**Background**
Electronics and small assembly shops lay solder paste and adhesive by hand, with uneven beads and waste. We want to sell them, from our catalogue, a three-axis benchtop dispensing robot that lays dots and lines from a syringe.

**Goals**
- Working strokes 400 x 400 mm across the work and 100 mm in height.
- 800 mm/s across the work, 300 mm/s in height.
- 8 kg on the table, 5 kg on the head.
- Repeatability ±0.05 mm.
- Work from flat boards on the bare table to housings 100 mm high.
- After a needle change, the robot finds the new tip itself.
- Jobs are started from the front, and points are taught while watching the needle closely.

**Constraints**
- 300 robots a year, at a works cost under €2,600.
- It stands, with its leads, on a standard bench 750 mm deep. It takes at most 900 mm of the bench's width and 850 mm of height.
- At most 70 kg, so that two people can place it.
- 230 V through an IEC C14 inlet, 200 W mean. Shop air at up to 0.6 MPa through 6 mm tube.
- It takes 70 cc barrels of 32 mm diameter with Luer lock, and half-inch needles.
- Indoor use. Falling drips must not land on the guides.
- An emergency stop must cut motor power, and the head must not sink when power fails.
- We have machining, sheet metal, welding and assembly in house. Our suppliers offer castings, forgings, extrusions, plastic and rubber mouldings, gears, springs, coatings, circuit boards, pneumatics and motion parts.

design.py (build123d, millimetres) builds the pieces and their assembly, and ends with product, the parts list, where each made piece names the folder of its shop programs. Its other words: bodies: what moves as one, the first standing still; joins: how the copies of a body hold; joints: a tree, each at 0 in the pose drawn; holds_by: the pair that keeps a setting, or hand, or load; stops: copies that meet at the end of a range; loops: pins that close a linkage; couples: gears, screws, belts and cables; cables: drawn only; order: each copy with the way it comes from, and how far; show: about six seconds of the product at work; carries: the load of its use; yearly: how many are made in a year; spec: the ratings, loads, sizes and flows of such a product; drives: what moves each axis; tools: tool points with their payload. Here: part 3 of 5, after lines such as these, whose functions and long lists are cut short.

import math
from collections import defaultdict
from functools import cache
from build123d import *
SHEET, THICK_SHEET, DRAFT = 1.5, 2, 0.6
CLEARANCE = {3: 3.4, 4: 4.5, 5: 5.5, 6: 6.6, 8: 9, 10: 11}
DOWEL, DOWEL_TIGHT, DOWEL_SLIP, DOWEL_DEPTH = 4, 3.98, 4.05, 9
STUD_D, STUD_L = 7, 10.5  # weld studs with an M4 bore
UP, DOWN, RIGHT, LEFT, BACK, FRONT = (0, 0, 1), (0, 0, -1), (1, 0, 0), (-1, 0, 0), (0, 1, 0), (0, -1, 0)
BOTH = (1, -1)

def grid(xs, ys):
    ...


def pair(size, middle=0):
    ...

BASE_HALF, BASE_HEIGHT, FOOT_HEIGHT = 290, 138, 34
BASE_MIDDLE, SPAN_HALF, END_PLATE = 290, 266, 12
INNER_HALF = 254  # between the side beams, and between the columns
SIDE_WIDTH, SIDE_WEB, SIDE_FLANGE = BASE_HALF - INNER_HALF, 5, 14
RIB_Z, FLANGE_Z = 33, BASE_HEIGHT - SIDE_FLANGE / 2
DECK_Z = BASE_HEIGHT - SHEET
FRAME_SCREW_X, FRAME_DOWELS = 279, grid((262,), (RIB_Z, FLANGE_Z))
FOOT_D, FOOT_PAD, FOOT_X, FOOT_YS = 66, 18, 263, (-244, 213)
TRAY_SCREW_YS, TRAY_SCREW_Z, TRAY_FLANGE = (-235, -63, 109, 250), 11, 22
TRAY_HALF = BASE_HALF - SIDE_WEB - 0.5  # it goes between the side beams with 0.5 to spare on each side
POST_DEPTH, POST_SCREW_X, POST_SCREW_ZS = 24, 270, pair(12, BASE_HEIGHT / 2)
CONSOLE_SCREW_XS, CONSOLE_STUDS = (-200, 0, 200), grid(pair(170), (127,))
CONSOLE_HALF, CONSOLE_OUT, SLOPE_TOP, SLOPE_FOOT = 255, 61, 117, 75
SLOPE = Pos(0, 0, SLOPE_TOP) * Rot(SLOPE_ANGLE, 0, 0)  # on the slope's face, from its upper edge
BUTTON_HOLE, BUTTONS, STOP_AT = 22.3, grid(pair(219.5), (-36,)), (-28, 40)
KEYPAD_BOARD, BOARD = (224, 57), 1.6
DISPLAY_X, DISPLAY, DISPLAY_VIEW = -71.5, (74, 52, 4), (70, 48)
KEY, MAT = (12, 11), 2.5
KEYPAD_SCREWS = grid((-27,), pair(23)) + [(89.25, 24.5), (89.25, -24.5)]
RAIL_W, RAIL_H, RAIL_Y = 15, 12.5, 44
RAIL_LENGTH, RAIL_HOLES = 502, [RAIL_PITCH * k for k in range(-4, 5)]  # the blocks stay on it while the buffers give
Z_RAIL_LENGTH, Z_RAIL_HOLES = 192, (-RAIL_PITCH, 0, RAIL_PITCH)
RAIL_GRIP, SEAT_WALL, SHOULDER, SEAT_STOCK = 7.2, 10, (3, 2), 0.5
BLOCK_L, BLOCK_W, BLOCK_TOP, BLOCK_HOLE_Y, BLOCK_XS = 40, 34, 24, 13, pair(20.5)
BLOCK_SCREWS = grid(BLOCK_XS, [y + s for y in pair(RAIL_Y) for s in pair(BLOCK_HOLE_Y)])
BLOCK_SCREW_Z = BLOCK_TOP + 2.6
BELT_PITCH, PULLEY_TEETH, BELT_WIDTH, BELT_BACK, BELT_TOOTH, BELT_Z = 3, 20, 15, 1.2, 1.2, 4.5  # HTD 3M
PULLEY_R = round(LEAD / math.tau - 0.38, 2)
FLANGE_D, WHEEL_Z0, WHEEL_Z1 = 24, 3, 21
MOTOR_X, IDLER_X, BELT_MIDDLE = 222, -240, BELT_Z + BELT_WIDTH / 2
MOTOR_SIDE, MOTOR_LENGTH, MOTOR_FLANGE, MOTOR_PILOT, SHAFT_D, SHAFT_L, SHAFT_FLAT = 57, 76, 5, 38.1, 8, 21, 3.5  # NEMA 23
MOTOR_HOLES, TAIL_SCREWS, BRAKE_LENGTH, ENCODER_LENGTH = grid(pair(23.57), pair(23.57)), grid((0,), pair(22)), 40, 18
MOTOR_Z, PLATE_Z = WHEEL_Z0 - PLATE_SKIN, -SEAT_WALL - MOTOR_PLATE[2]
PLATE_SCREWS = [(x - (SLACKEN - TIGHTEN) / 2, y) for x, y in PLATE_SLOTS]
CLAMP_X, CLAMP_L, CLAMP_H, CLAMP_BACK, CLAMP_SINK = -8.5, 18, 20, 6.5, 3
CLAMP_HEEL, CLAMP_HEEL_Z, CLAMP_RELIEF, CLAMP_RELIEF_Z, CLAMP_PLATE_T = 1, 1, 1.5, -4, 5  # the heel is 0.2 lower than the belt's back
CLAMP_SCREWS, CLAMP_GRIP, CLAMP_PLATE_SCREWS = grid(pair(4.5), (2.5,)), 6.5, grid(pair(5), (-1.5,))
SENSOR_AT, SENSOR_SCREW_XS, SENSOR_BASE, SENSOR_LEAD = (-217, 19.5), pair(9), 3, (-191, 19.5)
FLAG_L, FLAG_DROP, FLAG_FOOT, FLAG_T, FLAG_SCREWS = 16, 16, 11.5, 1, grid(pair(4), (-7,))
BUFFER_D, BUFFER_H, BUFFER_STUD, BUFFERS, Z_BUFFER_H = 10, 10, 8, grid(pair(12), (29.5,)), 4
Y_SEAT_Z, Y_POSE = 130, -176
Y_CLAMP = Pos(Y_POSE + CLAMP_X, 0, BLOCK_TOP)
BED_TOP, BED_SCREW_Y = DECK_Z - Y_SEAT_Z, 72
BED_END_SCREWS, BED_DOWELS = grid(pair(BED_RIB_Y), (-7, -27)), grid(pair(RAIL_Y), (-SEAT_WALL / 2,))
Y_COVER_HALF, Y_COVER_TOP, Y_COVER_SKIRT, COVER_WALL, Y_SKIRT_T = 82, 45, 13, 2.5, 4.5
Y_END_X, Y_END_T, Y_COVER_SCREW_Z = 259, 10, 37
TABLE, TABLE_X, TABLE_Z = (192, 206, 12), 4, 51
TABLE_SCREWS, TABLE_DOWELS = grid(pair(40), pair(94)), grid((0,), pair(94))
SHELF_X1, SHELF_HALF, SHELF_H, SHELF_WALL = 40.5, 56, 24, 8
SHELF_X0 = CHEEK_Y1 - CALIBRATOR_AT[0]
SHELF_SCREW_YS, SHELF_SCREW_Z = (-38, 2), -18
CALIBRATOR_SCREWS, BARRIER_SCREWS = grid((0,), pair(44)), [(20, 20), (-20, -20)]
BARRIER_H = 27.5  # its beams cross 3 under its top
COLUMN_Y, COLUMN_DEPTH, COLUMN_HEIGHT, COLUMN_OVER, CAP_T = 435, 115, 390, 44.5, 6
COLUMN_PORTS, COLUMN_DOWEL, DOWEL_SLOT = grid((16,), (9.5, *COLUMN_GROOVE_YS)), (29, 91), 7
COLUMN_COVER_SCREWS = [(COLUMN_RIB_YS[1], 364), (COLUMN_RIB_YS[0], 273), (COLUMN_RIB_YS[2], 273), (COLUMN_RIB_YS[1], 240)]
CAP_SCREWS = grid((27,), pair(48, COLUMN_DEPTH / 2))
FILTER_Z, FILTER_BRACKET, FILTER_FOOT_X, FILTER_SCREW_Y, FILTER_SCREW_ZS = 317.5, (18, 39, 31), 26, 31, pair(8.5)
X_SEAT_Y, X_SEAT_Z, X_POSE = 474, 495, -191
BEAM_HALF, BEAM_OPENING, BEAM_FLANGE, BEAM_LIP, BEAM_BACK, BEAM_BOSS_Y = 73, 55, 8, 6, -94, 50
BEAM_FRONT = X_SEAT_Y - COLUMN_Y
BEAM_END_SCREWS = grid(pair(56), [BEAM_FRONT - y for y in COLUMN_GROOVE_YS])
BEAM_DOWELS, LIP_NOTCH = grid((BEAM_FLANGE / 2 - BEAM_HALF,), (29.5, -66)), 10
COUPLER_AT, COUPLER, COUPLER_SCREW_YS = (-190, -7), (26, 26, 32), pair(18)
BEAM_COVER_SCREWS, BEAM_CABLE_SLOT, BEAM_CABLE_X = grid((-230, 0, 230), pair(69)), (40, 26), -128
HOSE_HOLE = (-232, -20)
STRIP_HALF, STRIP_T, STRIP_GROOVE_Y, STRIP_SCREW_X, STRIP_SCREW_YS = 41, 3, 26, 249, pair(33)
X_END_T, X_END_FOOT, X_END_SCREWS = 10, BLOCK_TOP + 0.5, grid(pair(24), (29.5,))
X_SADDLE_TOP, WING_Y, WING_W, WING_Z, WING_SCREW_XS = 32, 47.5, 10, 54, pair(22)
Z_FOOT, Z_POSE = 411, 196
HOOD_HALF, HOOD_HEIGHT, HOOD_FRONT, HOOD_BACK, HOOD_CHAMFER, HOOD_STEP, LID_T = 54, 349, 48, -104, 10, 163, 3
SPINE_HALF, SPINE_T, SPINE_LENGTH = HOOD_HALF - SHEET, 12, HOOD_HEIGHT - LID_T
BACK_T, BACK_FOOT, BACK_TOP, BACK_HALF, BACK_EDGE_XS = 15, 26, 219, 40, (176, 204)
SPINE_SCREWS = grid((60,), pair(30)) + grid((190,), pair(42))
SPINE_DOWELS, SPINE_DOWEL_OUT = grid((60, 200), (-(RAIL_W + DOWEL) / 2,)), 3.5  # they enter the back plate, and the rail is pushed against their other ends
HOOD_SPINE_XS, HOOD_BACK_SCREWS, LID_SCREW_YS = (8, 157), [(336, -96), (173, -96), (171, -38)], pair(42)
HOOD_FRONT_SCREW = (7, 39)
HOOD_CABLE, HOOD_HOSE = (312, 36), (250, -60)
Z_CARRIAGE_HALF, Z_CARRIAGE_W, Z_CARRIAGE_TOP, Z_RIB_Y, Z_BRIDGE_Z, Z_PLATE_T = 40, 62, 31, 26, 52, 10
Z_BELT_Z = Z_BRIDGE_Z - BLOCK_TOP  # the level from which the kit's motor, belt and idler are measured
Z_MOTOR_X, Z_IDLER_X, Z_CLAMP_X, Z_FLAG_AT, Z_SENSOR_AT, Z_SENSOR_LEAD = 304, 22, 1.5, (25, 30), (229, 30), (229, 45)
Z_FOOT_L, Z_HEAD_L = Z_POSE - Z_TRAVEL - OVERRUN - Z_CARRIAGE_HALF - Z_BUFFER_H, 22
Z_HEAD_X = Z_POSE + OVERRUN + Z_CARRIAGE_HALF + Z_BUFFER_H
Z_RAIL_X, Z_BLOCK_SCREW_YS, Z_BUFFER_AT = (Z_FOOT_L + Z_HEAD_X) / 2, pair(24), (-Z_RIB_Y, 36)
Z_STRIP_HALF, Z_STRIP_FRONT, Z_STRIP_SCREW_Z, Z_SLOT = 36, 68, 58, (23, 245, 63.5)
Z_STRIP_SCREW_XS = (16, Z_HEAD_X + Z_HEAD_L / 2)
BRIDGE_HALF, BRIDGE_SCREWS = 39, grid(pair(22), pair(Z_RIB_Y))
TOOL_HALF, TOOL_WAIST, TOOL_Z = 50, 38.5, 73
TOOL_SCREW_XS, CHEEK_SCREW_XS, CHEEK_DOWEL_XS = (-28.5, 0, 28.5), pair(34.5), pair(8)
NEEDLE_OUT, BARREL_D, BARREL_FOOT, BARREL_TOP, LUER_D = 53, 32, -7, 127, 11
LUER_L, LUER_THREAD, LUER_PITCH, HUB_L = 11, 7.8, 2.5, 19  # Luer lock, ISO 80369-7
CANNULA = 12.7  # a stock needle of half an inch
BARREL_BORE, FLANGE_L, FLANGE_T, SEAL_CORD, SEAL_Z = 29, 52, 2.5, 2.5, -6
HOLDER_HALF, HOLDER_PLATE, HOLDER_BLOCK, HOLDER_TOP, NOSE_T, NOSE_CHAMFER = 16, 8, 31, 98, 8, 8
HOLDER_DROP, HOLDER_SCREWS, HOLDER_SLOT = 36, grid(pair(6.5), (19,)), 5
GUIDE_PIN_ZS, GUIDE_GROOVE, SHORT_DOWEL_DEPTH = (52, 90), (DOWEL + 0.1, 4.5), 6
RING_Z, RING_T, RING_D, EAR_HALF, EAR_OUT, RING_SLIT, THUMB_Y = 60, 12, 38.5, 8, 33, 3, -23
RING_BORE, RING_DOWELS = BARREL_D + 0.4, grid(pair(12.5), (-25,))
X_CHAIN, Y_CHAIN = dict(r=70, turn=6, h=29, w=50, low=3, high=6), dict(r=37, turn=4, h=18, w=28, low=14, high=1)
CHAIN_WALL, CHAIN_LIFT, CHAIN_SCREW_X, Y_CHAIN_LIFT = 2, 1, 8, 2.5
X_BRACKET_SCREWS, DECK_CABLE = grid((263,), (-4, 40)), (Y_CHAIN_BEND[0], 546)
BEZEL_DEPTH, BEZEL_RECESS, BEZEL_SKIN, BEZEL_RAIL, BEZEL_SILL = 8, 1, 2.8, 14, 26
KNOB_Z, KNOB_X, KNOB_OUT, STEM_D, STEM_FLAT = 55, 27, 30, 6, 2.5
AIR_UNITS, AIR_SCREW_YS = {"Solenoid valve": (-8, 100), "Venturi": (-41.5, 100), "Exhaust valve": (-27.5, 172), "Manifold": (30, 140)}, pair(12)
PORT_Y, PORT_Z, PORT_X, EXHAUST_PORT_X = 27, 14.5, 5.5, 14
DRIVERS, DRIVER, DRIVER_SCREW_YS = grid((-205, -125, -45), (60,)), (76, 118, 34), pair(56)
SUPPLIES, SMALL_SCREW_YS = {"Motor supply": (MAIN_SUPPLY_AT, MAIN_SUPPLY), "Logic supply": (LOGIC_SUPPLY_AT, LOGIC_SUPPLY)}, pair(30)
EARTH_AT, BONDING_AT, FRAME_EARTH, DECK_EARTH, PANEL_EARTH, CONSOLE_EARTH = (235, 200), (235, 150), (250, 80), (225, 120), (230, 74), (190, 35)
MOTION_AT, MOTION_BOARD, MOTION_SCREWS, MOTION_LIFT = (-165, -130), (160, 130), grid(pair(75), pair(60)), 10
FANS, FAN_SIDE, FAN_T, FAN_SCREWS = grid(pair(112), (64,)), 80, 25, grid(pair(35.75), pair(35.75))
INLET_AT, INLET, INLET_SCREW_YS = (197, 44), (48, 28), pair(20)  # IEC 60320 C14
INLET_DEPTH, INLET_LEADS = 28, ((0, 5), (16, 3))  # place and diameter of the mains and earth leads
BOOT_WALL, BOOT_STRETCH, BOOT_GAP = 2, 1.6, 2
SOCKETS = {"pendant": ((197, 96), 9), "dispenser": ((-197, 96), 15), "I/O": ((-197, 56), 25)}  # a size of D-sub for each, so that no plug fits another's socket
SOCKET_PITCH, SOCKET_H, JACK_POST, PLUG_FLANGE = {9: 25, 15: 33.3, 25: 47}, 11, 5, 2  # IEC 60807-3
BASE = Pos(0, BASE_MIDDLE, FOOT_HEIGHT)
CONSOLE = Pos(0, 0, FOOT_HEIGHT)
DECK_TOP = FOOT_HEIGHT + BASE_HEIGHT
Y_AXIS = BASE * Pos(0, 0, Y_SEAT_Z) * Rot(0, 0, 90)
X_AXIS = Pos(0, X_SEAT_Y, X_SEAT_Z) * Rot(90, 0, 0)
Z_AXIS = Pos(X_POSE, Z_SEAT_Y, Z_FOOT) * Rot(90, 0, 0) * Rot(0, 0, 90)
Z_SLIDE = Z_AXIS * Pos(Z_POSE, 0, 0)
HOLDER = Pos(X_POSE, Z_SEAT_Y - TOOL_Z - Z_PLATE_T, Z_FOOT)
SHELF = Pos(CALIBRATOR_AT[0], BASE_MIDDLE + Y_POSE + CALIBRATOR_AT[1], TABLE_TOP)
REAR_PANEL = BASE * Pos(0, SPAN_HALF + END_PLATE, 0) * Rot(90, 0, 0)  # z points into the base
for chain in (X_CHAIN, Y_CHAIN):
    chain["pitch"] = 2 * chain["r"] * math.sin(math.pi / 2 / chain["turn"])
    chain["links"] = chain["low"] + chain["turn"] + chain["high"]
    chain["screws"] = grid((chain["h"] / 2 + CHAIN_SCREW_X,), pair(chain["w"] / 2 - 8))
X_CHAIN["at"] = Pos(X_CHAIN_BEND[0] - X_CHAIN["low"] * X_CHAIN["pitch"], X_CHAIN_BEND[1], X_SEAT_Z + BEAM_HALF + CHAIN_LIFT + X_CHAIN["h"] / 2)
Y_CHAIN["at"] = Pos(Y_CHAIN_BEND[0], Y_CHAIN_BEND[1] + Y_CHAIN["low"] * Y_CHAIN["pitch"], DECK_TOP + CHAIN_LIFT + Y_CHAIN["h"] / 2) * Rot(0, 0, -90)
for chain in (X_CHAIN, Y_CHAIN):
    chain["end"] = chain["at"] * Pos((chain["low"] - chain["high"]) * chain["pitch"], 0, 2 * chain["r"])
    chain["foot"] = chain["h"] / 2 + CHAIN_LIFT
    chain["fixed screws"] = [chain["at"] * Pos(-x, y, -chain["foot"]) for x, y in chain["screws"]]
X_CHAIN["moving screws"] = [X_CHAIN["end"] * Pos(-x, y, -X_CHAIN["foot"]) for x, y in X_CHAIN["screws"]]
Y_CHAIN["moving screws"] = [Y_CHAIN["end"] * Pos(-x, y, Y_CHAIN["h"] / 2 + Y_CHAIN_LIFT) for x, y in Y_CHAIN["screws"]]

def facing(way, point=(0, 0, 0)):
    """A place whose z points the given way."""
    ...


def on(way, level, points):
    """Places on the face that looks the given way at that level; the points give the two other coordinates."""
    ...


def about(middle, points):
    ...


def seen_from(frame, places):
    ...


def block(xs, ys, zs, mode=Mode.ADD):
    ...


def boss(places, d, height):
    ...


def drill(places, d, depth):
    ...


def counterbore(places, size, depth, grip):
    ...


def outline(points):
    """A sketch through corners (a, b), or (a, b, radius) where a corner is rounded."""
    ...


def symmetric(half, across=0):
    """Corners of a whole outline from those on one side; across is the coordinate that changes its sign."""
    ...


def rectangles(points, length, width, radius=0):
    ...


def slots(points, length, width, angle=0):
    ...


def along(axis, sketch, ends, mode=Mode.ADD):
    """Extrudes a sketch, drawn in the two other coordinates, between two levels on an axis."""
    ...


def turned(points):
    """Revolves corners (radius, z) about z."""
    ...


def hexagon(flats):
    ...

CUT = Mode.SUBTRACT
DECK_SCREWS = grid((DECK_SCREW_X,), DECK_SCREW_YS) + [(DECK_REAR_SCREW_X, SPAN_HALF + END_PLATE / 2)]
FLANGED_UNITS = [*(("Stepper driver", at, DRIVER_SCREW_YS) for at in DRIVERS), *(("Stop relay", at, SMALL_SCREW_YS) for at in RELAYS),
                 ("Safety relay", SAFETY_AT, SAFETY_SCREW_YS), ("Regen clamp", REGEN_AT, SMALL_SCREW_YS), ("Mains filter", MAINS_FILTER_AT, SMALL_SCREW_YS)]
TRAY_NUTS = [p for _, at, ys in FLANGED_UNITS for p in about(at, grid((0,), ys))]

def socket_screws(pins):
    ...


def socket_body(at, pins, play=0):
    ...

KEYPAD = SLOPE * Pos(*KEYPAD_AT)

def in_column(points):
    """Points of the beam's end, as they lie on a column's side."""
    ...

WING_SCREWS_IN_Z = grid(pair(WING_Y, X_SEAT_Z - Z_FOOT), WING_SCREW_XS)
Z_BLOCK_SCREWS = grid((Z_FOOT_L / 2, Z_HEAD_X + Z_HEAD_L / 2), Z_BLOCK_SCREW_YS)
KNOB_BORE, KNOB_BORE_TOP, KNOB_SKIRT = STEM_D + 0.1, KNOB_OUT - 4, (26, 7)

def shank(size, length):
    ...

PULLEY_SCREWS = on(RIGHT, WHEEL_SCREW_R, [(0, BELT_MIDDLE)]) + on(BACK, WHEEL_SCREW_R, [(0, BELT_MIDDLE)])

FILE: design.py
@cache
def make_belt(centres):
    """A closed toothed belt round the origin and a wheel that lies so far along -x."""
    half_turn, strand = range(PULLEY_TEETH // 2), range(round(centres / BELT_PITCH))
    teeth = [Rot(0, 0, 360 * k / PULLEY_TEETH) for k in half_turn] + [Pos(-BELT_PITCH * k, 0) * Rot(0, 0, 180) for k in strand]
    teeth += [Pos(-centres, 0) * Rot(0, 0, 180) * at for at in teeth]
    tooth = [(-0.9, -PULLEY_R), (-0.45, BELT_TOOTH - PULLEY_R), (0.45, BELT_TOOTH - PULLEY_R), (0.9, -PULLEY_R)]
    with BuildPart() as belt:
        with BuildSketch():
            with Locations((-centres / 2, 0)):
                SlotCenterToCenter(centres, 2 * (PULLEY_R + BELT_BACK))
            Polygon(*[tuple((at * Pos(*p)).position)[:2] for at in teeth for p in tooth], align=None, mode=CUT)
        extrude(amount=BELT_WIDTH)
    return belt.part


@cache
def make_home_sensor():
    with BuildPart() as sensor:
        block(pair(12.5), pair(6.5), (0, SENSOR_BASE))
        block(pair(3.5), pair(6.5), (0, 14))
        block(pair(3.5), pair(2.5), (SENSOR_BASE + 2, 14), CUT)
        drill(on(UP, SENSOR_BASE, grid(SENSOR_SCREW_XS, (0,))), 3.2, SENSOR_BASE)
    return sensor.part


@cache
def make_buffer(height, size, stud):
    with BuildPart() as buffer:
        turned([(0, height), (BUFFER_D / 2 - 1, height), (BUFFER_D / 2, height - 4), *[(BUFFER_D / 2, 0)] * (height > 4), *shank(size, stud)])
    return buffer.part


@cache
def make_coupler():
    """Three keyed plug-and-socket pairs in one frame, where the chain's leads begin."""
    length, width, height = COUPLER
    with BuildPart() as coupler:
        block(pair(length / 2), pair(COUPLER_SCREW_YS[0] + 4), (-3, 0))
        block(pair(length / 2), pair(width / 2), (-height, 0))
        drill(on(UP, 0, grid((0,), COUPLER_SCREW_YS)), CLEARANCE[3], 3)
    return coupler.part


FOOT_STUD_TOP = FOOT_HEIGHT + RIB_Z + SIDE_FLANGE / 2 + 2


@cache
def make_foot():
    with BuildPart() as foot:
        turned([(0, 0), (FOOT_D / 2, 0, 2), (FOOT_D / 2, FOOT_PAD, 1.5), (5, FOOT_PAD), (5, FOOT_STUD_TOP), (0, FOOT_STUD_TOP)])
        along("z", hexagon(17), (FOOT_PAD, FOOT_PAD + 7))
    return foot.part


def chain_cheek(chain, length, gives_way):
    """A side plate from a pivot at the origin; it ends hollow round the next pivot, where the neighbour swings."""
    h, swing = chain["h"], 180 / chain["turn"] + 3
    with BuildSketch() as cheek:
        Circle(h / 2)
        Rectangle(length, h, align=(Align.MIN, Align.CENTER))
        if gives_way:
            for angle in (-3, swing):
                with Locations(Pos(chain["pitch"], 0) * Rot(0, 0, angle) * Pos(h / 2, 0)):
                    SlotCenterToCenter(h, h + 0.6, mode=CUT)
    return cheek.sketch


def chain_sides(chain, sketch, inner, pivot):
    """The outer plates have the holes; the inner plates have the pins."""
    out = chain["w"] / 2
    for side in BOTH:
        along("y", sketch, (side * (out - 2 * CHAIN_WALL - 0.2), side * (out - CHAIN_WALL - 0.2)) if inner else (side * (out - CHAIN_WALL), side * out))
        if inner:
            boss(on(BACK if side > 0 else FRONT, side * (out - CHAIN_WALL - 0.2), [(pivot, 0)]), chain["h"] / 3, CHAIN_WALL)
        else:
            drill(on(BACK if side > 0 else FRONT, side * out, [(pivot, 0)]), chain["h"] / 3 + 0.2, CHAIN_WALL)


def chain_link(chain):
    pitch, h, w = chain["pitch"], chain["h"], chain["w"]
    cheek = chain_cheek(chain, pitch - h / 6, True)
    with BuildPart() as link:
        for z in pair(h / 2 - CHAIN_WALL / 2):
            block(pair(0.16 * pitch, pitch / 2), pair(w / 2), pair(CHAIN_WALL / 2, z))
        chain_sides(chain, cheek, False, 0)
        chain_sides(chain, cheek.mirror(Plane.YZ.offset(pitch / 2)), True, pitch)
    return link.part


@cache
def make_chain_end(axis, pins, foot):
    """An end of the chain, behind its pivot, with a foot at that height."""
    chain = X_CHAIN if axis == "X" else Y_CHAIN
    length = chain["h"] / 2 + CHAIN_SCREW_X + 6
    with BuildPart() as end:
        block((-length, -chain["h"] / 2 - 1), pair(chain["w"] / 2), (foot, math.copysign(chain["h"] / 2 - CHAIN_WALL, foot)))
        chain_sides(chain, chain_cheek(chain, length, False).mirror(Plane.YZ), pins, 0)
        drill(on(UP, chain["h"], [(-x, y) for x, y in chain["screws"]]), CLEARANCE[3], 2 * chain["h"])
    return end.part


@cache
def make_x_chain_link():
    return chain_link(X_CHAIN)


@cache
def make_y_chain_link():
    return chain_link(Y_CHAIN)


@cache
def make_barrel():
    """A dispensing barrel with its finger flange and a male Luer lock; z = 0 is its shoulder."""
    r, bore, top, lock = BARREL_D / 2, BARREL_BORE / 2, BARREL_TOP - BARREL_FOOT, LUER_THREAD / 2
    with BuildPart() as barrel:
        turned([(1.2, -LUER_L - 2), (2, -LUER_L - 2), (2, -4), (lock, -4), (lock, -LUER_L), (LUER_D / 2, -LUER_L), (LUER_D / 2, 0), (r, 0, 3), (r, top), (bore, top), (bore, 4), (1.2, 1.5)])
        along("z", slots([(0, 0)], FLANGE_L, BARREL_D + 2), (top - FLANGE_T, top))
        drill(on(UP, top, [(0, 0)]), BARREL_BORE, FLANGE_T)
    return barrel.part


@cache
def make_piston():
    r = BARREL_BORE / 2 + 0.02  # its lip presses on the barrel's wall
    with BuildPart() as piston:
        turned([(0, 0), (r, 3), (r, 16), (r - 1, 16), (r - 1, 4), (0, 1.2)])
    return piston.part


@cache
def make_barrel_cap():
    """It seals in the barrel and takes the air hose; a quarter turn hooks its two claws under the flange, which lies at z = 0."""
    plug, claw, (upper, lower) = BARREL_BORE / 2 - 0.1, FLANGE_L / 2 + 0.3, pair(0.66 * SEAL_CORD, SEAL_Z)
    groove = BARREL_BORE / 2 - 0.8 * SEAL_CORD
    with BuildPart() as cap:
        turned([(claw, 0), (claw, -FLANGE_T), (claw - 5, -FLANGE_T), (claw - 5, -FLANGE_T - 3), (claw + 3.2, -FLANGE_T - 3), (claw + 3.2, 8), (claw - 5, 8), (claw - 5, 0)])
        block(pair(FLANGE_L), pair(9), pair(10), Mode.INTERSECT)
        along("z", slots([(0, 0)], FLANGE_L + 6, BARREL_D + 5), (0, 8))
        turned([(0, -10), (plug - 0.5, -10), (plug, -9.5), (plug, lower), (groove, lower), (groove, upper), (plug, upper), (plug, 8), (5, 10), (5, 27), (0, 27)])
        drill(on(UP, 27, [(0, 0)]), 4, 37)
    return cap.part


@cache
def make_cap_seal():
    with BuildPart() as seal:
        Torus(BARREL_BORE / 2 - 0.3 * SEAL_CORD, SEAL_CORD / 2)
    return seal.part


@cache
def make_needle():
    tip, lock = -HUB_L - CANNULA, LUER_THREAD / 2
    with BuildPart() as needle:
        turned([(2, 6), (lock, 6), (lock, 0), (5, 0), (5, -2), (3.2, -3), (2.2, 1 - HUB_L), (0.63, -HUB_L), (0.63, tip), (0.42, tip), (0.42, 2 - HUB_L), (2, -6)])  # female Luer lock, 18 gauge
    return needle.part


@cache
def make_light_barrier():
    with BuildPart() as barrier:
        along("z", rectangles([(0, 0)], 52, 52, 4), (0, BARRIER_H))
        drill(on(UP, BARRIER_H, [(0, 0)]), 20, 20)
        counterbore(on(UP, BARRIER_H, BARRIER_SCREWS), 3, BARRIER_H, 14)
    return barrier.part


@cache
def make_display(size, view, rise):
    with BuildPart() as display:
        block(pair(size[0] / 2), pair(size[1] / 2), (0, size[2]))
        block(pair(view[0] / 2 - 0.4), pair(view[1] / 2 - 0.4), (0, size[2] + rise))
    return display.part


@cache
def make_start_button():
    with BuildPart() as button:
        turned([(0, 2.6), (8.5, 2.6), (8.5, 1.2), (9.5, 1.2), (9.5, 2), (11.5, 2), (12.5, 1), (12.5, 0), (11, 0), (11, -18), (9, -18), (9, -30), (0, -30)])  # 22 mm panel hole
    return button.part


@cache
def make_stop_button():
    with BuildPart() as button:
        turned([(0, 24), (8, 23.4), (15, 21, 2), (15, 14), (8, 13), (8, 8), (12.5, 8, 1), (12.5, 0), (11, 0), (11, -16), (10, -16), (10, -42), (0, -42)])  # 22 mm panel hole
    return button.part


@cache
def make_driver():
    width, length, height = DRIVER
    with BuildPart() as driver:
        block(pair(width / 2), pair(length / 2), (0, 3))
        block(pair(width / 2), pair(length / 2 - 9), (0, height - 10))
        for y in pair(length / 2 - 16):
            block(pair(24), pair(5, y), (0, height))  # terminal strips
        for y in range(-28, 29, 8):
            block(pair(width / 2), pair(1, y), (0, height))  # fins
        drill(on(UP, 3, grid((0,), DRIVER_SCREW_YS)), CLEARANCE[3], 3)
    return driver.part


@cache
def make_supply(size):
    width, length, height, screws = size
    with BuildPart() as supply:
        block(pair(width / 2), pair(length / 2), (0, height))
        block(pair(width / 2 - 4), (length / 2 - 14, length / 2), (18, height), CUT)  # over the terminals
        along("z", slots(grid(pair(width / 4), range(-32, 25, 8)), width / 3, 3), (height - 1, height), CUT)
        drill(on(DOWN, 0, grid((0,), screws)), 3, 4)
    return supply.part


@cache
def make_flanged_box(width, height, screws=SMALL_SCREW_YS):
    """The relays, the regen clamp and the mains filter."""
    with BuildPart() as unit:
        block(pair(width / 2), pair(screws[0] + 5), (0, 3))
        along("z", rectangles([(0, 0)], width, 2 * screws[0] - 12, 3), (0, height))
        drill(on(UP, 3, grid((0,), screws)), CLEARANCE[3], 3)
    return unit.part


@cache
def make_earth_tag():
    with BuildPart() as tag:
        boss(on(UP, 0, [(0, 0)]), 8, 1)
        block((-14, 0), pair(2), (0, 1))
        drill(on(UP, 1, [(0, 0)]), 4.3, 1)
    return tag.part


@cache
def make_fan():
    with BuildPart() as fan:
        along("z", rectangles([(0, 0)], FAN_SIDE, FAN_SIDE, 4), (0, FAN_T))
        drill(on(UP, FAN_T, [(0, 0)]), FAN_SIDE - 4, FAN_T)
        boss(on(UP, 0, [(0, 0)]), 32, FAN_T - 2)
        with Locations((0, 0, 1.5)), PolarLocations(27, 4, 45):
            Box(24, 3, 3)
        with Locations((0, 0, 13)), PolarLocations(26, 7):
            Box(22, 18, 1.2, rotation=(40, 0, 0))
        drill(on(UP, FAN_T, FAN_SCREWS), 4, FAN_T)
    return fan.part


@cache
def make_inlet():
    with BuildPart() as inlet:
        along("z", rectangles([(0, 0)], INLET[0] + 4, 2 * INLET_SCREW_YS[0] + 9, 4), (0, 3))
        block(pair(INLET[0] / 2), pair(INLET[1] / 2), (-INLET_DEPTH, 0))
        along("z", rectangles([(-9, 0)], 24.5, 17, 3), (-14, 3), CUT)
        for x, y in ((-16, -2), (-2, -2), (-9, 2)):
            block(pair(1, x), pair(2, y), (-14, 0))
        block((12, 22), pair(9), (3, 6))  # rocker
        drill(on(UP, 3, grid((0,), INLET_SCREW_YS)), CLEARANCE[3], 3)
    return inlet.part


@cache
def make_inlet_boot():
    """It is stretched over the inlet's body behind the panel, and closes round the leads."""
    length, width, end = INLET[0] - BOOT_STRETCH, INLET[1] - BOOT_STRETCH, INLET_DEPTH + 4
    with BuildPart() as boot:
        along("z", rectangles([(0, 0)], length + 2 * BOOT_WALL, width + 2 * BOOT_WALL, BOOT_WALL), (BOOT_GAP, end + BOOT_WALL))
        block(pair(length / 2), pair(width / 2), (0, end), CUT)
        for x, d in INLET_LEADS:
            drill(on(UP, end + BOOT_WALL, [(x, 0)]), d + 0.2, BOOT_WALL)
    return boot.part


def d_shell(pins, play=0):
    half = SOCKET_PITCH[pins] / 2 - 4.3 + play
    return outline(symmetric([(half, 4 + play, 2), (half - 1.2, -4 - play, 2)]))


@cache
def make_socket(pins):
    """Its flange lies behind the panel at z = 0, and its shell looks along -z."""
    with BuildPart() as socket:
        along("z", rectangles([(0, 0)], SOCKET_PITCH[pins] + 6, 12.6, 1), (0, 4))
        along("z", socket_body((0, 0), pins), (-SHEET, 10))
        along("z", d_shell(pins), (-7.5, 0))
        drill(on(UP, 4, socket_screws(pins)), 3, 4)
    return socket.part


@cache
def make_jack_post():
    """It holds the socket in the panel, and takes the plug's locking screw."""
    with BuildPart() as post:
        along("z", hexagon(4.75), (0, JACK_POST))
        turned([(0, 0), *shank(3, 5)])
        drill(on(UP, JACK_POST, [(0, 0)]), 3, JACK_POST - 0.5)
    return post.part


@cache
def make_plug(pins):
    half, seat = SOCKET_PITCH[pins] / 2 - 3.2, -SHEET - JACK_POST
    with BuildPart() as plug:
        along("y", outline(symmetric([(half, -2), (half, -22), (6, -34)])), pair(7.5))
        along("z", rectangles([(0, 0)], SOCKET_PITCH[pins] + 7, 15, 1), (seat - PLUG_FLANGE, seat))
        along("z", d_shell(pins, 0.05), (-7.7, -2), CUT)
        drill(on(UP, seat, socket_screws(pins)), 3.2, PLUG_FLANGE)
    return plug.part


@cache
def make_panel_valve(neck, side, depth, *ports):
    """The regulator and the vacuum throttle: a body behind the panel at z = 0, and a threaded neck."""
    with BuildPart() as valve:
        along("z", rectangles([(0, 0)], side, side, 4), (-depth, 0))
        boss(on(UP, 0, [(0, 0)]), neck, 13)
        boss(on(DOWN, -depth, ports), 9, 9)
        drill(on(DOWN, -depth - 9, ports), 4, 9)
        drill(on(UP, 13, [(0, 0)]), STEM_D + 0.1, 25)
    return valve.part


@cache
def make_valve_stem():
    top = KNOB_BORE_TOP + BEZEL_RECESS + BEZEL_SKIN
    with BuildPart() as stem:
        boss(on(UP, -11.9, [(0, 0)]), STEM_D, top + 11.9)
        block(pair(STEM_D), (-STEM_D, -STEM_FLAT), (top - 10, top), CUT)
    return stem.part


def air_block(front_xs, back_xs, back_tube=4):
    """A body with push-in ports at both ends."""
    block(pair(max(11, max(front_xs) + 5.5)), pair(PORT_Y - 9), (0, 24))
    for way, side, xs, tube in ((FRONT, -1, front_xs, 4), (BACK, 1, back_xs, back_tube)):
        if xs:
            boss(on(way, side * (PORT_Y - 9), grid(xs, (PORT_Z,))), tube + 6, 9)
            drill(on(way, side * PORT_Y, grid(xs, (PORT_Z,))), tube, 9)
    drill(on(DOWN, 0, grid((0,), AIR_SCREW_YS)), 3, 6)


@cache
def make_solenoid_valve():
    """Pressure at the front; outlet and exhaust at the back."""
    with BuildPart() as valve:
        air_block((0,), pair(PORT_X))
        along("z", rectangles([(0, 0)], 22, 28, 5), (24, 54))
    return valve.part


@cache
def make_venturi():
    """Supply at the front, suction at the back, and the exhaust's silencer on top."""
    with BuildPart() as venturi:
        air_block((0,), (0,))
        boss(on(UP, 24, [(0, 0)]), 10, 12)
    return venturi.part


@cache
def make_exhaust_valve():
    """A tee between the solenoid valve's exhaust and the venturi, with a check valve to the silencer on top: pressure blows off there, and the vacuum holds it shut."""
    with BuildPart() as valve:
        air_block(pair(EXHAUST_PORT_X), ())
        boss(on(UP, 24, [(0, 0)]), 16, 22)
    return valve.part


@cache
def make_manifold():
    with BuildPart() as manifold:
        air_block(pair(PORT_X), (0,), 6)
    return manifold.part


@cache
def make_bulkhead(neck, tube):
    with BuildPart() as fitting:
        along("z", hexagon(neck + 2), (0, 5))
        turned([(0, 13), (neck / 2 - 0.5, 13), (neck / 2 - 0.5, 0), (neck / 2, 0), (neck / 2, -14), (0, -14)])
        drill(on(UP, 13, [(0, 0)]), tube, 27)
    return fitting.part


@cache
def make_separator():
    with BuildPart() as separator:
        along("z", rectangles([(0, 0)], 30, 30, 2), pair(15))
        turned([(0, -70), (3, -70), (3, -62), (13, -62, 7), (13, -15), (0, -15)])
        boss(on(UP, 15, grid((5,), pair(7))), 11, 11)
        drill(on(UP, 26, grid((5,), pair(7))), 6, 11)
        drill(on(LEFT, -15, grid((FILTER_SCREW_Y - 21,), FILTER_SCREW_ZS)), 3, 7)
    return separator.part


# The order of assembly, which also says where each copy stands and what carries it
PLACES, BODIES, JOINS, NAMED = defaultdict(list), defaultdict(list), [], {}
HERE = Location()


def vector(place, way):
    return [round(v, 5) + 0.0 for v in (place * Pos(*way)).position - place.position]


def point(place, at=(0, 0, 0)):
    return [round(v, 3) + 0.0 for v in (place * Pos(*at)).position]

class Stage:
    """A run of assembly steps; places and directions are given in its frame."""

    def __init__(self, name, frame=HERE, body="frame"):
        self.name, self.frame, self.body, self.steps, self.copies = name, frame, body, [], []

    def add(self, piece, place, body=None):
        PLACES[piece].append(self.frame * place)
        name = f"{piece}-{len(PLACES[piece])}"
        BODIES[body or self.body].append(name)
        self.copies.append(name)
        return name

    def step(self, names, way=None, travel=150, **words):
        self.steps.append({"put": names, **({"from": vector(self.frame, way), "travel": travel} if way else {}), **words})
        return names

    def put(self, piece, place=HERE, way=None, travel=150, body=None, **words):
        return self.step([self.add(piece, place, body)], way, travel, **words)[0]

    def fix(self, piece, places, travel=60, body=None, **words):
        """Screws, pins and the like, each of which comes in along its own z."""
        ways = defaultdict(list)
        for place in places:
            ways[tuple(vector(place, UP))].append(self.add(piece, place, body))
        return [name for way, names in ways.items() for name in self.step(names, way, travel, **words)]

    def take(self, group, way=None, travel=200, **words):
        self.steps.append({"group": group.name, "steps": group.steps})
        self.copies += group.copies
        self.step(["@" + group.name], way, travel, **words)


def join(how, names, other):
    JOINS.extend([name, other, how] for name in names)


def lifted(places, height):
    return [p * Pos(0, 0, height) for p in places]


def clinch(stage, size, places, sheet):
    join("press", stage.fix(f"Clinch nut M{size}", places, 12), sheet)


def sink_inserts(stage, places, moulding):
    join("press", stage.fix("Insert", places, 30), moulding)  # melted in


def fit_earth(stage, name, place, sheet=None, screw="Screw M4x8"):
    """An earth lead's own screw, with a toothed washer; behind a face in view it goes into a weld stud."""
    if sheet:
        join("weld", stage.fix("Weld stud", [place]), sheet)
        place *= Pos(0, 0, STUD_L)
    for piece, z in (("Earth tag", 0), ("Toothed washer", 1), (screw, 1.5)):
        stage.fix(piece, lifted([place], z))
    NAMED[name, "earth"] = stage.frame * place


def fit_dowels(stage, places, piece, length=16, depth=DOWEL_DEPTH):
    """They are pressed so deep into the faces at these places."""
    pins = stage.fix(f"Dowel 4x{length}", lifted(places, -depth))
    join("press", pins, piece)
    return pins


def fit_rails(stage, piece, block_piece, rail_x, ys, carriage_x, body, inward=0):
    """Behind lips, each rail comes in by so much nearer to the middle, and is then pushed outward."""
    blocks = []
    for y in ys:
        rail_copy = stage.add(piece, Pos(rail_x, y, 0))
        own = [stage.add(block_piece, Pos(carriage_x + x, y, 0), body) for x in BLOCK_XS]
        if inward:
            stage.step([rail_copy, *own], path=[vector(stage.frame, (0, -math.copysign(inward, y), 0)), vector(stage.frame, (0, 0, 150))])
        else:
            stage.step([rail_copy, *own], UP)
        blocks += own
    return blocks


def screw_rails(stage, holes, carriage_x, carriage, shift):
    """The carriage is pushed aside for the screws that lie under it."""
    under = [p for p in holes if abs(p[0] - carriage_x) < BLOCK_L + 6]
    stage.fix("Screw M4x16", on(UP, RAIL_GRIP, under), aside={name: vector(stage.frame, (shift, 0, 0)) for name in carriage})
    stage.fix("Screw M4x16", on(UP, RAIL_GRIP, [p for p in holes if p not in under]))


def fit_sensor(stage, at):
    stage.put("Home sensor", Pos(*at), UP)
    stage.fix("Screw M3x10", on(UP, SENSOR_BASE, about(at, grid(SENSOR_SCREW_XS, (0,)))))


def fit_flag(stage, at, body=None):
    stage.put("Home flag", Pos(*at, BLOCK_TOP), DOWN, body=body)
    stage.fix("Button screw M3x6", on(DOWN, BLOCK_TOP - FLAG_T, about(at, FLAG_SCREWS)), body=body)


def fit_belt(stage, axis, piece, motor_at, clamp_at, body, **way):
    """The clamp is screwed shut on the belt at the bench. With the motor slid inward, the belt goes over both wheels; the motor is then drawn back to 55 N a strand."""
    clamp = Stage(axis + " belt clamp", stage.frame * clamp_at, body)
    NAMED[axis, "clamp"] = clamp.put("Belt clamp")
    heel = -PULLEY_R - CLAMP_HEEL
    clamp.put("Clamp plate", Pos(0, heel, 0), FRONT, 30)
    clamp.fix("Button screw M3x12", on(FRONT, heel - CLAMP_PLATE_T, CLAMP_PLATE_SCREWS))
    stage.take(clamp, **way)
    NAMED[axis, "belt"] = stage.put(piece, motor_at * Pos(0, 0, BELT_Z), in_place="threaded")


def screw_clamp(stage, clamp_at, body):
    stage.fix("Screw M4x12", [clamp_at * p for p in on(UP, CLAMP_GRIP, CLAMP_SCREWS)], body=body)


def fit_idler(stage, axis, place, seat):
    pin = stage.put("Idler pin", place, UP)
    NAMED[axis, "idler"], NAMED[axis, "idler at"] = stage.add("Idler", place, axis + " idler"), stage.frame * place
    stage.step([NAMED[axis, "idler"], stage.add("Idler core", place * Pos(0, 0, WHEEL_Z0))], UP, 100)
    join("press", [pin], seat)
    join("snap", [stage.put("E-clip", place * Pos(0, 0, WHEEL_Z1), LEFT, 60)], pin)


def motor_unit(axis, frame, body, tail=None):
    """Motor, pulley and slotted plate, with the brake or the encoder on its tail."""
    unit, kind, rotor = Stage(axis + " motor", frame, body), "Double-shaft motor" if tail else "Motor", axis + " rotor"
    face = Pos(0, 0, MOTOR_Z)
    NAMED[axis, "motor"], NAMED[axis, "motor at"] = unit.step([unit.add(kind, face), unit.add(kind + " rotor", face, rotor)]), frame
    unit.put("Motor plate", HERE, UP)
    unit.fix("Countersunk screw M4x10", on(UP, WHEEL_Z0, MOTOR_HOLES))
    NAMED[axis, "pulley"] = unit.put("Pulley", HERE, UP, body=rotor)
    unit.fix("Set screw M4x4", PULLEY_SCREWS, body=rotor)  # with thread locker; each bears on a flat
    if tail:
        unit.put(tail, face * Pos(0, 0, -MOTOR_LENGTH), DOWN)
        unit.fix("Screw M3x20", on(DOWN, MOTOR_Z - MOTOR_LENGTH - 14, TAIL_SCREWS))
    return unit


def fit_motor_behind(stage, axis, tail=None):
    stage.take(motor_unit(axis, stage.frame * Pos(MOTOR_X, 0, 0), stage.body, tail), DOWN)
    washers = on(DOWN, PLATE_Z, about((MOTOR_X, 0), PLATE_SCREWS))
    stage.fix("Washer M5", washers, 120)
    stage.fix("Screw M5x16", lifted(washers, 1), 120)


def with_buffers(name, piece, frame, body, buffer, places):
    end = Stage(name, frame, body)
    NAMED[name] = end.put(piece)
    NAMED[name, "buffer"] = end.fix(buffer, places)[0]
    return end


def fit_board(stage, frame, mat, board, display, display_at, screws, **way):
    """A key mat and its board with the display; the frame lies on the board's face."""
    stage.put(mat, frame, **way)
    unit = Stage(f"{stage.name}'s board", stage.frame * frame, stage.body)
    bare = unit.put(board, Pos(0, 0, -BOARD))
    join("glue", [unit.put(display, Pos(*display_at), UP)], bare)
    stage.take(unit, **way)
    stage.fix("Button screw M3x5", [frame * p for p in on(DOWN, -BOARD, screws)], 30)


def fit_socket(stage, name, place, pins, wall_way):
    stage.put(f"Socket {pins}", place, wall_way)
    stage.fix("Jack post", [place * p for p in on(DOWN, -SHEET, socket_screws(pins))])
    NAMED[name, "socket"] = stage.frame * place


def y_axis():
    axis = Stage("Y axis", Y_AXIS)
    bed = axis.put("Y bed")
    fit_dowels(axis, on(RIGHT, SPAN_HALF, BED_DOWELS) + on(LEFT, -SPAN_HALF, BED_DOWELS), bed)
    blocks = fit_rails(axis, "Long rail", "Guide block", 0, pair(RAIL_Y), Y_POSE, "table")
    screw_rails(axis, grid(RAIL_HOLES, pair(RAIL_Y)), Y_POSE, blocks, 100)
    fit_sensor(axis, SENSOR_AT)
    fit_idler(axis, "Y", Pos(IDLER_X, 0, 0), bed)
    fit_motor_behind(axis, "Y", "Encoder")
    fit_belt(axis, "Y", "Long belt", Pos(MOTOR_X, 0, 0), Y_CLAMP, "table", way=UP)  # it is tensioned while the motor plate's screws are open from below
    for side, name in ((-1, "Y front end"), (1, "Y rear end")):
        axis.take(with_buffers(name, "Y end plate", Y_AXIS * Rot(0, 0, 90 - 90 * side) * Pos(Y_END_X, 0, 0), "frame", "Buffer", on(LEFT, -Y_END_T / 2, BUFFERS)), UP)
    axis.fix("Screw M5x30", on(DOWN, -SEAT_WALL, grid(pair(Y_END_X), pair(BED_SCREW_Y))))
    return axis


def base_frame(main):
    """Bed and side beams are doweled into the front plate, and the rear plate closes the frame over their other dowels."""
    main.frame = BASE
    main.take(y_axis())
    bolts = lambda way, end, points: main.fix("Screw M6x25", on(way, end * (SPAN_HALF + END_PLATE), points))
    bed_screws, beam_screws = about((0, Y_SEAT_Z), BED_END_SCREWS), grid(pair(FRAME_SCREW_X), (RIB_Z, FLANGE_Z))
    main.put("Front plate", Pos(0, -SPAN_HALF - END_PLATE, 0), FRONT)
    bolts(FRONT, -1, bed_screws)
    for side, piece in ((1, "Right side beam"), (-1, "Left side beam")):
        beam, holes = Stage(piece.lower(), BASE), [(side * x, z) for x, z in FRAME_DOWELS]
        fit_dowels(beam, on(FRONT, -SPAN_HALF, holes) + on(BACK, SPAN_HALF, holes), beam.put(piece, Pos(side * INNER_HALF, 0, 0)))
        main.take(beam, BACK, 60)
    bolts(FRONT, -1, beam_screws)
    main.put("Rear plate", Pos(0, SPAN_HALF, 0), BACK)
    bolts(BACK, 1, bed_screws + beam_screws)
    fit_earth(main, "frame", on(FRONT, SPAN_HALF, [FRAME_EARTH])[0] * Rot(0, 0, 90))
    for side in BOTH:
        main.put("Corner post", Pos(side * BASE_HALF, -BASE_MIDDLE, BASE_HEIGHT / 2) * Rot(0, 90 - 90 * side, 0), FRONT)
        main.step([main.add("Screw M4x18", p) for p in on(BACK, -SPAN_HALF, grid((side * POST_SCREW_X,), POST_SCREW_ZS))], path=[[0, 40, 0], [-side * 80, 0, 0], [0, 0, 150]])


def decks(main):
    """They go on last, when all leads in the base have been plugged in from above."""
    main.frame = BASE
    for side, piece in ((1, "Right deck"), (-1, "Left deck")):
        lid = Stage(piece.lower(), BASE)
        sheet = lid.put(piece, Pos(0, 0, DECK_Z))
        fit_earth(lid, piece.lower(), on(DOWN, DECK_Z, [(side * DECK_EARTH[0], DECK_EARTH[1])])[0], sheet)
        if side > 0:
            clinch(lid, 3, on(DOWN, DECK_Z, [p[:2] for p in seen_from(BASE, Y_CHAIN["fixed screws"])]), sheet)
            join("snap", lid.fix("Sealing grommet", on(UP, BASE_HEIGHT, [(DECK_CABLE[0], DECK_CABLE[1] - BASE_MIDDLE)])), sheet)
        main.take(lid, path=[[0, 0, 50], [0, -600, 0]])
        main.fix("Button screw M3x8", on(UP, BASE_HEIGHT, [(side * x, y) for x, y in DECK_SCREWS]))


def table_on_y(main):
    main.frame = Y_AXIS
    saddle = Stage("Y saddle", Y_AXIS * Pos(Y_POSE, 0, 0), "table")
    NAMED["Y", "carriage"] = saddle.put("Y saddle")
    fit_flag(saddle, (CLAMP_X, SENSOR_AT[1]))
    fit_dowels(saddle, on(UP, TABLE_Z, TABLE_DOWELS), NAMED["Y", "carriage"])
    main.take(saddle, UP)
    main.fix("Screw M4x8", on(UP, BLOCK_SCREW_Z, about((Y_POSE, 0), BLOCK_SCREWS)), body="table")
    screw_clamp(main, Y_CLAMP, "table")
    main.put("Y cover", HERE, UP)
    for way, y in ((BACK, Y_COVER_HALF), (FRONT, -Y_COVER_HALF)):
        main.fix("Button screw M3x10", on(way, y, grid(pair(Y_END_X), (Y_COVER_SCREW_Z,))))
    main.put("Table", Pos(Y_POSE + TABLE_X, 0, TABLE_Z), UP, body="table")
    main.fix("Screw M5x16", on(UP, TABLE_Z + 6.5, about((Y_POSE, 0), TABLE_SCREWS)), body="table")
    unit = Stage("calibrator", SHELF, "table")
    unit.put("Calibrator shelf")
    unit.put("Light barrier", HERE, UP)
    unit.fix("Screw M3x20", on(UP, 14, BARRIER_SCREWS))
    unit.put("Calibrator housing", HERE, UP)
    unit.fix("Screw M3x16", on(DOWN, -SHELF_WALL, CALIBRATOR_SCREWS))
    main.frame = SHELF
    main.take(unit, RIGHT)
    main.fix("Screw M4x16", on(RIGHT, SHELF_X0 + SHELF_WALL, grid(SHELF_SCREW_YS, (SHELF_SCREW_Z,))), 120, "table")


def bridge():
    axis = Stage("bridge", X_AXIS)
    beam = axis.put("X beam")
    blocks = fit_rails(axis, "Long rail", "Guide block", 0, pair(RAIL_Y), X_POSE, "X carriage", RAIL_Y + BLOCK_W / 2 + 1 - BEAM_OPENING)
    screw_rails(axis, grid(RAIL_HOLES, pair(RAIL_Y)), X_POSE, blocks, 100)
    fit_sensor(axis, SENSOR_AT)
    fit_idler(axis, "X", Pos(IDLER_X, 0, 0), beam)
    fit_motor_behind(axis, "X")
    axis.put("Harness coupler", Pos(*COUPLER_AT, -SEAT_WALL), DOWN)
    axis.fix("Screw M3x10", on(DOWN, -SEAT_WALL - 3, about(COUPLER_AT, grid((0,), COUPLER_SCREW_YS))), 100)
    saddle = Stage("X saddle", X_AXIS * Pos(X_POSE, 0, 0), "X carriage")
    NAMED["X", "carriage"] = saddle.put("X saddle")
    fit_flag(saddle, (CLAMP_X, SENSOR_AT[1]))
    fit_dowels(saddle, on(UP, WING_Z, grid((0,), pair(WING_Y))), NAMED["X", "carriage"])
    axis.take(saddle, path=[vector(X_AXIS, (0, 0, 0.5)), vector(X_AXIS, (520, 0, 0))])
    axis.fix("Screw M4x8", on(UP, BLOCK_SCREW_Z, about((X_POSE, 0), BLOCK_SCREWS)), body="X carriage")
    clamp_at = Pos(X_POSE + CLAMP_X, 0, BLOCK_TOP)
    fit_belt(axis, "X", "Long belt", Pos(MOTOR_X, 0, 0), clamp_at, "X carriage", path=[vector(X_AXIS, move) for move in ((0, 0, -CLAMP_SINK - 0.5), (70, 0, 0), (0, 0, 150))])
    screw_clamp(axis, clamp_at, "X carriage")
    fit_dowels(axis, on(RIGHT, INNER_HALF, BEAM_DOWELS) + on(LEFT, -INNER_HALF, BEAM_DOWELS), beam)
    for side, name, way in ((1, "Right", RIGHT), (-1, "Left", LEFT)):
        axis.frame, foot = Pos(0, COLUMN_Y, DECK_TOP), Pos(side * INNER_HALF, 0, 0)
        post = axis.put(f"{name} column", foot, way)
        axis.fix("Screw M6x50", on(way, side * BASE_HALF, in_column(BEAM_END_SCREWS)))
        fit_dowels(axis, on(DOWN, 0, [(side * (INNER_HALF + COLUMN_DOWEL[0]), COLUMN_DOWEL[1])]), post)
        axis.take(with_buffers(f"X {name.lower()} end", "X end block", X_AXIS * Rot(0, 0, 90 - 90 * side) * Pos(STRIP_SCREW_X, 0, 0), "frame", "Buffer", on(LEFT, -X_END_T / 2, BUFFERS)), FRONT)
        axis.fix("Screw M5x45", on(way, side * BASE_HALF, in_column(X_END_SCREWS)))
        axis.put(f"{name} column cover", foot, way)
        axis.fix("Button screw M3x8", on(way, side * (INNER_HALF + COLUMN_OVER), COLUMN_COVER_SCREWS))
        top = foot * Pos(0, COLUMN_DEPTH / 2, COLUMN_HEIGHT) * Rot(0, 0, 90 - 90 * side)
        axis.put("Column cap", top, UP)
        axis.fix("Countersunk screw M4x14", [top * p for p in on(UP, CAP_T, about((0, -COLUMN_DEPTH / 2), CAP_SCREWS))])
    axis.frame = X_AXIS
    axis.put("X strip", Pos(0, 0, BEAM_FRONT - STRIP_T), UP)
    axis.fix("Screw M4x12", on(UP, BEAM_FRONT, grid(pair(STRIP_SCREW_X), STRIP_SCREW_YS)))
    return axis


def z_axis():
    axis = Stage("Z axis", Z_AXIS, "X carriage")
    fit_dowels(axis, on(UP, SPINE_DOWEL_OUT, SPINE_DOWELS), axis.put("Z spine"), 24, 24)
    blocks = fit_rails(axis, "Short rail", "Z guide block", Z_RAIL_X, (0,), Z_POSE, "Z slide")
    screw_rails(axis, about((Z_RAIL_X, 0), grid(Z_RAIL_HOLES, (0,))), Z_POSE, blocks, -60)
    fit_sensor(axis, Z_SENSOR_AT)
    foot = with_buffers("Z foot", "Z foot block", Z_AXIS, axis.body, "Z buffer", on(RIGHT, Z_FOOT_L, [Z_BUFFER_AT]))
    fit_idler(foot, "Z", Pos(Z_IDLER_X, 0, Z_BELT_Z), NAMED["Z foot"])
    axis.take(foot, UP)
    axis.take(with_buffers("Z head", "Z head block", Z_AXIS * Pos(Z_HEAD_X, 0, 0), axis.body, "Z buffer", on(LEFT, 0, [Z_BUFFER_AT])), UP)
    axis.fix("Screw M4x16", on(DOWN, -7.5, Z_BLOCK_SCREWS))
    posts = on(UP, 0, about((Z_MOTOR_X, 0), PLATE_SCREWS))
    axis.fix("Motor spacer", posts)
    axis.take(motor_unit("Z", Z_AXIS * Pos(Z_MOTOR_X, 0, Z_BELT_Z), axis.body, "Brake"), UP)
    axis.fix("Washer M5", lifted(posts, Z_BELT_Z - SEAT_WALL))
    axis.fix("Screw M5x30", lifted(posts, Z_BELT_Z - SEAT_WALL + 1))
    carriage = Stage("Z carriage", Z_SLIDE, "Z slide")
    NAMED["Z", "carriage"] = carriage.put("Z carriage")
    fit_flag(carriage, Z_FLAG_AT)
    axis.take(carriage, UP)
    axis.fix("Screw M4x8", on(UP, BLOCK_SCREW_Z, about((Z_POSE, 0), grid(BLOCK_XS, pair(BLOCK_HOLE_Y)))), body="Z slide")
    return axis


def head_on_x(main):
    main.frame, main.body = Z_AXIS, "X carriage"
    main.put("Back plate", Pos(0, 0, -SPINE_T), UP)
    main.fix("Screw M5x20", on(UP, 9.5 - SPINE_T - BACK_T, WING_SCREWS_IN_Z))
    main.take(z_axis(), UP)
    main.fix("Screw M5x25", on(UP, 0, SPINE_SCREWS), 90)
    clamp_at = Pos(Z_POSE + Z_CLAMP_X, 0, Z_BRIDGE_Z)
    fit_belt(main, "Z", "Short belt", Pos(Z_MOTOR_X, 0, Z_BELT_Z), clamp_at, "Z slide", way=UP)
    slide, holes = Stage("Z bridge", Z_SLIDE * Pos(0, 0, Z_BRIDGE_Z), "Z slide"), grid(CHEEK_DOWEL_XS, (Z_PLATE_T / 2,))
    fit_dowels(slide, on(BACK, BRIDGE_HALF, holes) + on(FRONT, -BRIDGE_HALF, holes), slide.put("Z bridge"), depth=8)
    main.take(slide, UP)
    main.fix("Screw M4x12", on(UP, Z_BRIDGE_Z + 5, about((Z_POSE, 0), BRIDGE_SCREWS)), body="Z slide")
    screw_clamp(main, clamp_at, "Z slide")
    main.put("Z strip", HERE, UP)
    sides = ((BACK, 1, "Left hood"), (FRONT, -1, "Right hood"))
    for way, side, piece in sides:
        main.fix("Button screw M3x8", on(way, side * Z_STRIP_HALF, grid(Z_STRIP_SCREW_XS, (Z_STRIP_SCREW_Z,))))
        half = main.put(piece, HERE, way, 100)
        main.fix("Button screw M3x8", on(way, side * HOOD_HALF, grid(HOOD_SPINE_XS, (-SPINE_T / 2,))))
        main.fix("Button screw M3x8", on(UP, HOOD_FRONT, [(HOOD_FRONT_SCREW[0], side * HOOD_FRONT_SCREW[1])]))
    join("snap", main.fix("Grommet", on(FRONT, -HOOD_HALF, [HOOD_HOSE])), half)
    back = Stage("hood back", Z_AXIS, main.body)
    sheet = back.put("Hood back")
    clinch(back, 3, on(UP, HOOD_BACK + SHEET, X_BRACKET_SCREWS) + on(FRONT, SPINE_HALF - SHEET, HOOD_BACK_SCREWS) + on(BACK, SHEET - SPINE_HALF, HOOD_BACK_SCREWS), sheet)
    join("snap", back.fix("Wide grommet", on(DOWN, HOOD_BACK, [HOOD_CABLE])), sheet)
    main.take(back, DOWN)
    for way, side, _ in sides:
        main.fix("Button screw M3x6", on(way, side * HOOD_HALF, HOOD_BACK_SCREWS))
    bracket = Stage("X chain bracket", HERE, main.body)
    sheet = bracket.put("X chain bracket", Z_AXIS * Pos(0, 0, HOOD_BACK))
    clinch(bracket, 3, [p * facing(DOWN, (0, 0, -THICK_SHEET)) for p in X_CHAIN["moving screws"]], sheet)
    main.take(bracket, DOWN)
    main.fix("Button screw M3x6", on(DOWN, HOOD_BACK - THICK_SHEET, X_BRACKET_SCREWS), 90)
    main.frame, main.body = Z_SLIDE, "Z slide"
    for way, side, _ in sides:
        main.put("Tool cheek", Rot(0, 0, 90 - 90 * side) * Pos(0, BRIDGE_HALF, Z_BRIDGE_Z), way)
        main.fix("Screw M3x16", on(way, side * (BRIDGE_HALF + 7.5), grid(CHEEK_SCREW_XS, (Z_BRIDGE_Z + Z_PLATE_T / 2,))))
    NAMED["tool plate"] = main.put("Tool plate", Pos(0, 0, TOOL_Z), UP)
    main.fix("Screw M4x12", on(UP, TOOL_Z + 5, grid(TOOL_SCREW_XS, pair((TOOL_HALF + BRIDGE_HALF) / 2))))
    main.frame = HOLDER
    holder = Stage("syringe holder", HOLDER, "holder")
    NAMED["holder"] = holder.put("Syringe holder")
    NAMED["guide pins"] = fit_dowels(holder, on(BACK, 0, grid((0,), GUIDE_PIN_ZS)), NAMED["holder"], 10, SHORT_DOWEL_DEPTH)
    fit_dowels(holder, on(UP, RING_Z, RING_DOWELS), NAMED["holder"], 10, SHORT_DOWEL_DEPTH)
    ring = holder.put("Barrel ring", Pos(0, -NEEDLE_OUT, RING_Z), UP, 60)
    holder.fix("Long thumb screw", on(UP, RING_Z + RING_T, [(0, THUMB_Y)]))
    main.take(holder, FRONT, 100)
    NAMED["holder washer"] = main.fix("Washer M4", on(FRONT, -HOLDER_BLOCK, HOLDER_SCREWS))[0]
    main.fix("Screw M4x40", on(FRONT, -HOLDER_BLOCK - 0.8, HOLDER_SCREWS), 90)
    main.body = "holder"
    syringe = Stage("syringe", HOLDER * Pos(0, -NEEDLE_OUT, BARREL_FOOT), main.body)
    barrel = syringe.put("Barrel")
    join("press", [syringe.put("Piston", Pos(0, 0, 80), UP, 80)], barrel)  # it slides down as the barrel empties
    cap = Stage("barrel cap", syringe.frame * Pos(0, 0, BARREL_TOP - BARREL_FOOT), main.body)
    claws = cap.put("Barrel cap")
    cap.put("O-ring", Pos(0, 0, SEAL_Z), DOWN, 40)
    syringe.take(cap, UP, turn={"at": point(cap.frame), "axis": list(UP), "angle": 90})
    join("clamp", [claws], barrel)  # a bayonet, which the O-ring's friction keeps from turning
    syringe.put("Needle", Pos(0, 0, -LUER_L), DOWN)
    main.take(syringe, UP, 260)
    main.fix("Thumb screw", on(RIGHT, EAR_HALF, [(5.5 - EAR_OUT - NEEDLE_OUT, RING_Z + RING_T / 2)]))
    join("clamp", [barrel], ring)
    main.body = "frame"


def close_bridge(main):
    """Lid and beam cover go on when the chain's leads have been laid and plugged in."""
    main.frame = Z_AXIS
    main.put("Hood lid", Pos(SPINE_LENGTH, 0, 0), RIGHT, body="X carriage")
    main.fix("Countersunk screw M3x10", on(RIGHT, HOOD_HEIGHT, grid(LID_SCREW_YS, (-SPINE_T / 2,))), body="X carriage")
    main.frame = X_AXIS * Pos(0, 0, BEAM_BACK)
    cover = main.put("Beam cover", HERE, DOWN)
    main.fix("Button screw M3x8", on(DOWN, -SHEET, BEAM_COVER_SCREWS))
    join("snap", main.fix("Grommet", on(DOWN, -SHEET, [HOSE_HOLE])), cover)


def electrics():
    tray, t = Stage("bottom plate", BASE), THICK_SHEET
    plate = tray.put("Bottom plate")
    join("press", tray.step([tray.add("Standoff M3x10", Pos(*p)) for p in about(MOTION_AT, MOTION_SCREWS)], DOWN, 30), plate)
    clinch(tray, 3, on(DOWN, 0, TRAY_NUTS), plate)
    for way, side in ((LEFT, 1), (RIGHT, -1)):
        clinch(tray, 4, on(way, side * (TRAY_HALF - t), grid(TRAY_SCREW_YS, (TRAY_SCREW_Z,))), plate)
    for name, at in (("mains", EARTH_AT), ("bonding", BONDING_AT)):
        clinch(tray, 4, on(DOWN, 0, [at]), plate)
        fit_earth(tray, name, Pos(*at, t) * Rot(0, 0, -90), screw="Screw M4x6")
    tray.put("Motion board", Pos(*MOTION_AT, MOTION_LIFT), UP)
    tray.fix("Button screw M3x6", on(UP, MOTION_LIFT + BOARD, about(MOTION_AT, MOTION_SCREWS)))
    for piece, at, ys in FLANGED_UNITS:
        tray.put(piece, Pos(*at, t), UP)
        tray.fix("Button screw M3x8", on(UP, t + 3, about(at, grid((0,), ys))))
    for piece, (at, size) in SUPPLIES.items():
        tray.put(piece, Pos(*at, t), UP)
        tray.fix("Button screw M3x5", on(DOWN, 0, about(at, grid((0,), size[3]))))
    return tray


def rear_panel():
    panel = Stage("rear panel", REAR_PANEL)
    sheet = panel.put("Rear panel")
    clinch(panel, 3, on(UP, 0, about(INLET_AT, grid((0,), INLET_SCREW_YS))), sheet)
    fit_earth(panel, "rear panel", Pos(*PANEL_EARTH), sheet)
    for at in FANS:
        panel.put("Fan", Pos(*at), UP)
        panel.fix("Button screw M4x10", on(DOWN, -SHEET, about(at, FAN_SCREWS)))
    inlet = panel.put("Mains inlet", facing(DOWN, (*INLET_AT, -SHEET)), DOWN)
    panel.fix("Button screw M3x6", on(DOWN, -SHEET - 3, about(INLET_AT, grid((0,), INLET_SCREW_YS))))
    join("press", [panel.put("Inlet boot", Pos(*INLET_AT), UP)], inlet)
    for name, (at, pins) in SOCKETS.items():
        fit_socket(panel, name, Pos(*at), pins, UP)
    return panel


STOP_PLACE = facing(LEFT, (-CONSOLE_HALF, *STOP_AT))
KEYPAD_FACE = KEYPAD * Pos(0, 0, -SHEET - MAT)


def console():
    desk = Stage("console", CONSOLE)
    shell = desk.put("Console")
    join("weld", [desk.put("Right console cheek", Pos(CONSOLE_HALF - SHEET, 0, 0), RIGHT), desk.put("Left console cheek", Pos(-CONSOLE_HALF, 0, 0), LEFT)], shell)  # TIG, ground flush
    join("weld", desk.fix("Weld stud", on(BACK, SHEET, CONSOLE_STUDS)), shell)
    fit_earth(desk, "console", on(BACK, SHEET - CONSOLE_OUT, [CONSOLE_EARTH])[0], shell)
    normal = tuple(vector(SLOPE, UP))
    join("press", desk.step([desk.add("Standoff M3x4", KEYPAD * p) for p in on(DOWN, 0, KEYPAD_SCREWS)], normal, 30), shell)
    fit_board(desk, KEYPAD_FACE, "Key mat", "Keypad board", "Display", (DISPLAY_X, 0), KEYPAD_SCREWS, path=[vector(SLOPE, (0, 0, -10)), [0, 120, 0]])
    join("glue", [desk.put("Keypad panel", KEYPAD, normal)], shell)
    for piece, place, length in [("Start button", SLOPE * Pos(*at), 31) for at in BUTTONS] + [("Stop button", STOP_PLACE, 43)]:
        desk.fix(piece, [place])
        desk.put("Button nut", place * facing(DOWN, (0, 0, -SHEET)), path=[vector(place, (0, 0, -length)), [0, 120, 0]])
    return desk


KNOBS = {"pressure": ("Regulator", KNOB_X, "Set screw M3x16", 16), "vacuum": ("Throttle", -KNOB_X, "Set screw M3x6", 6)}
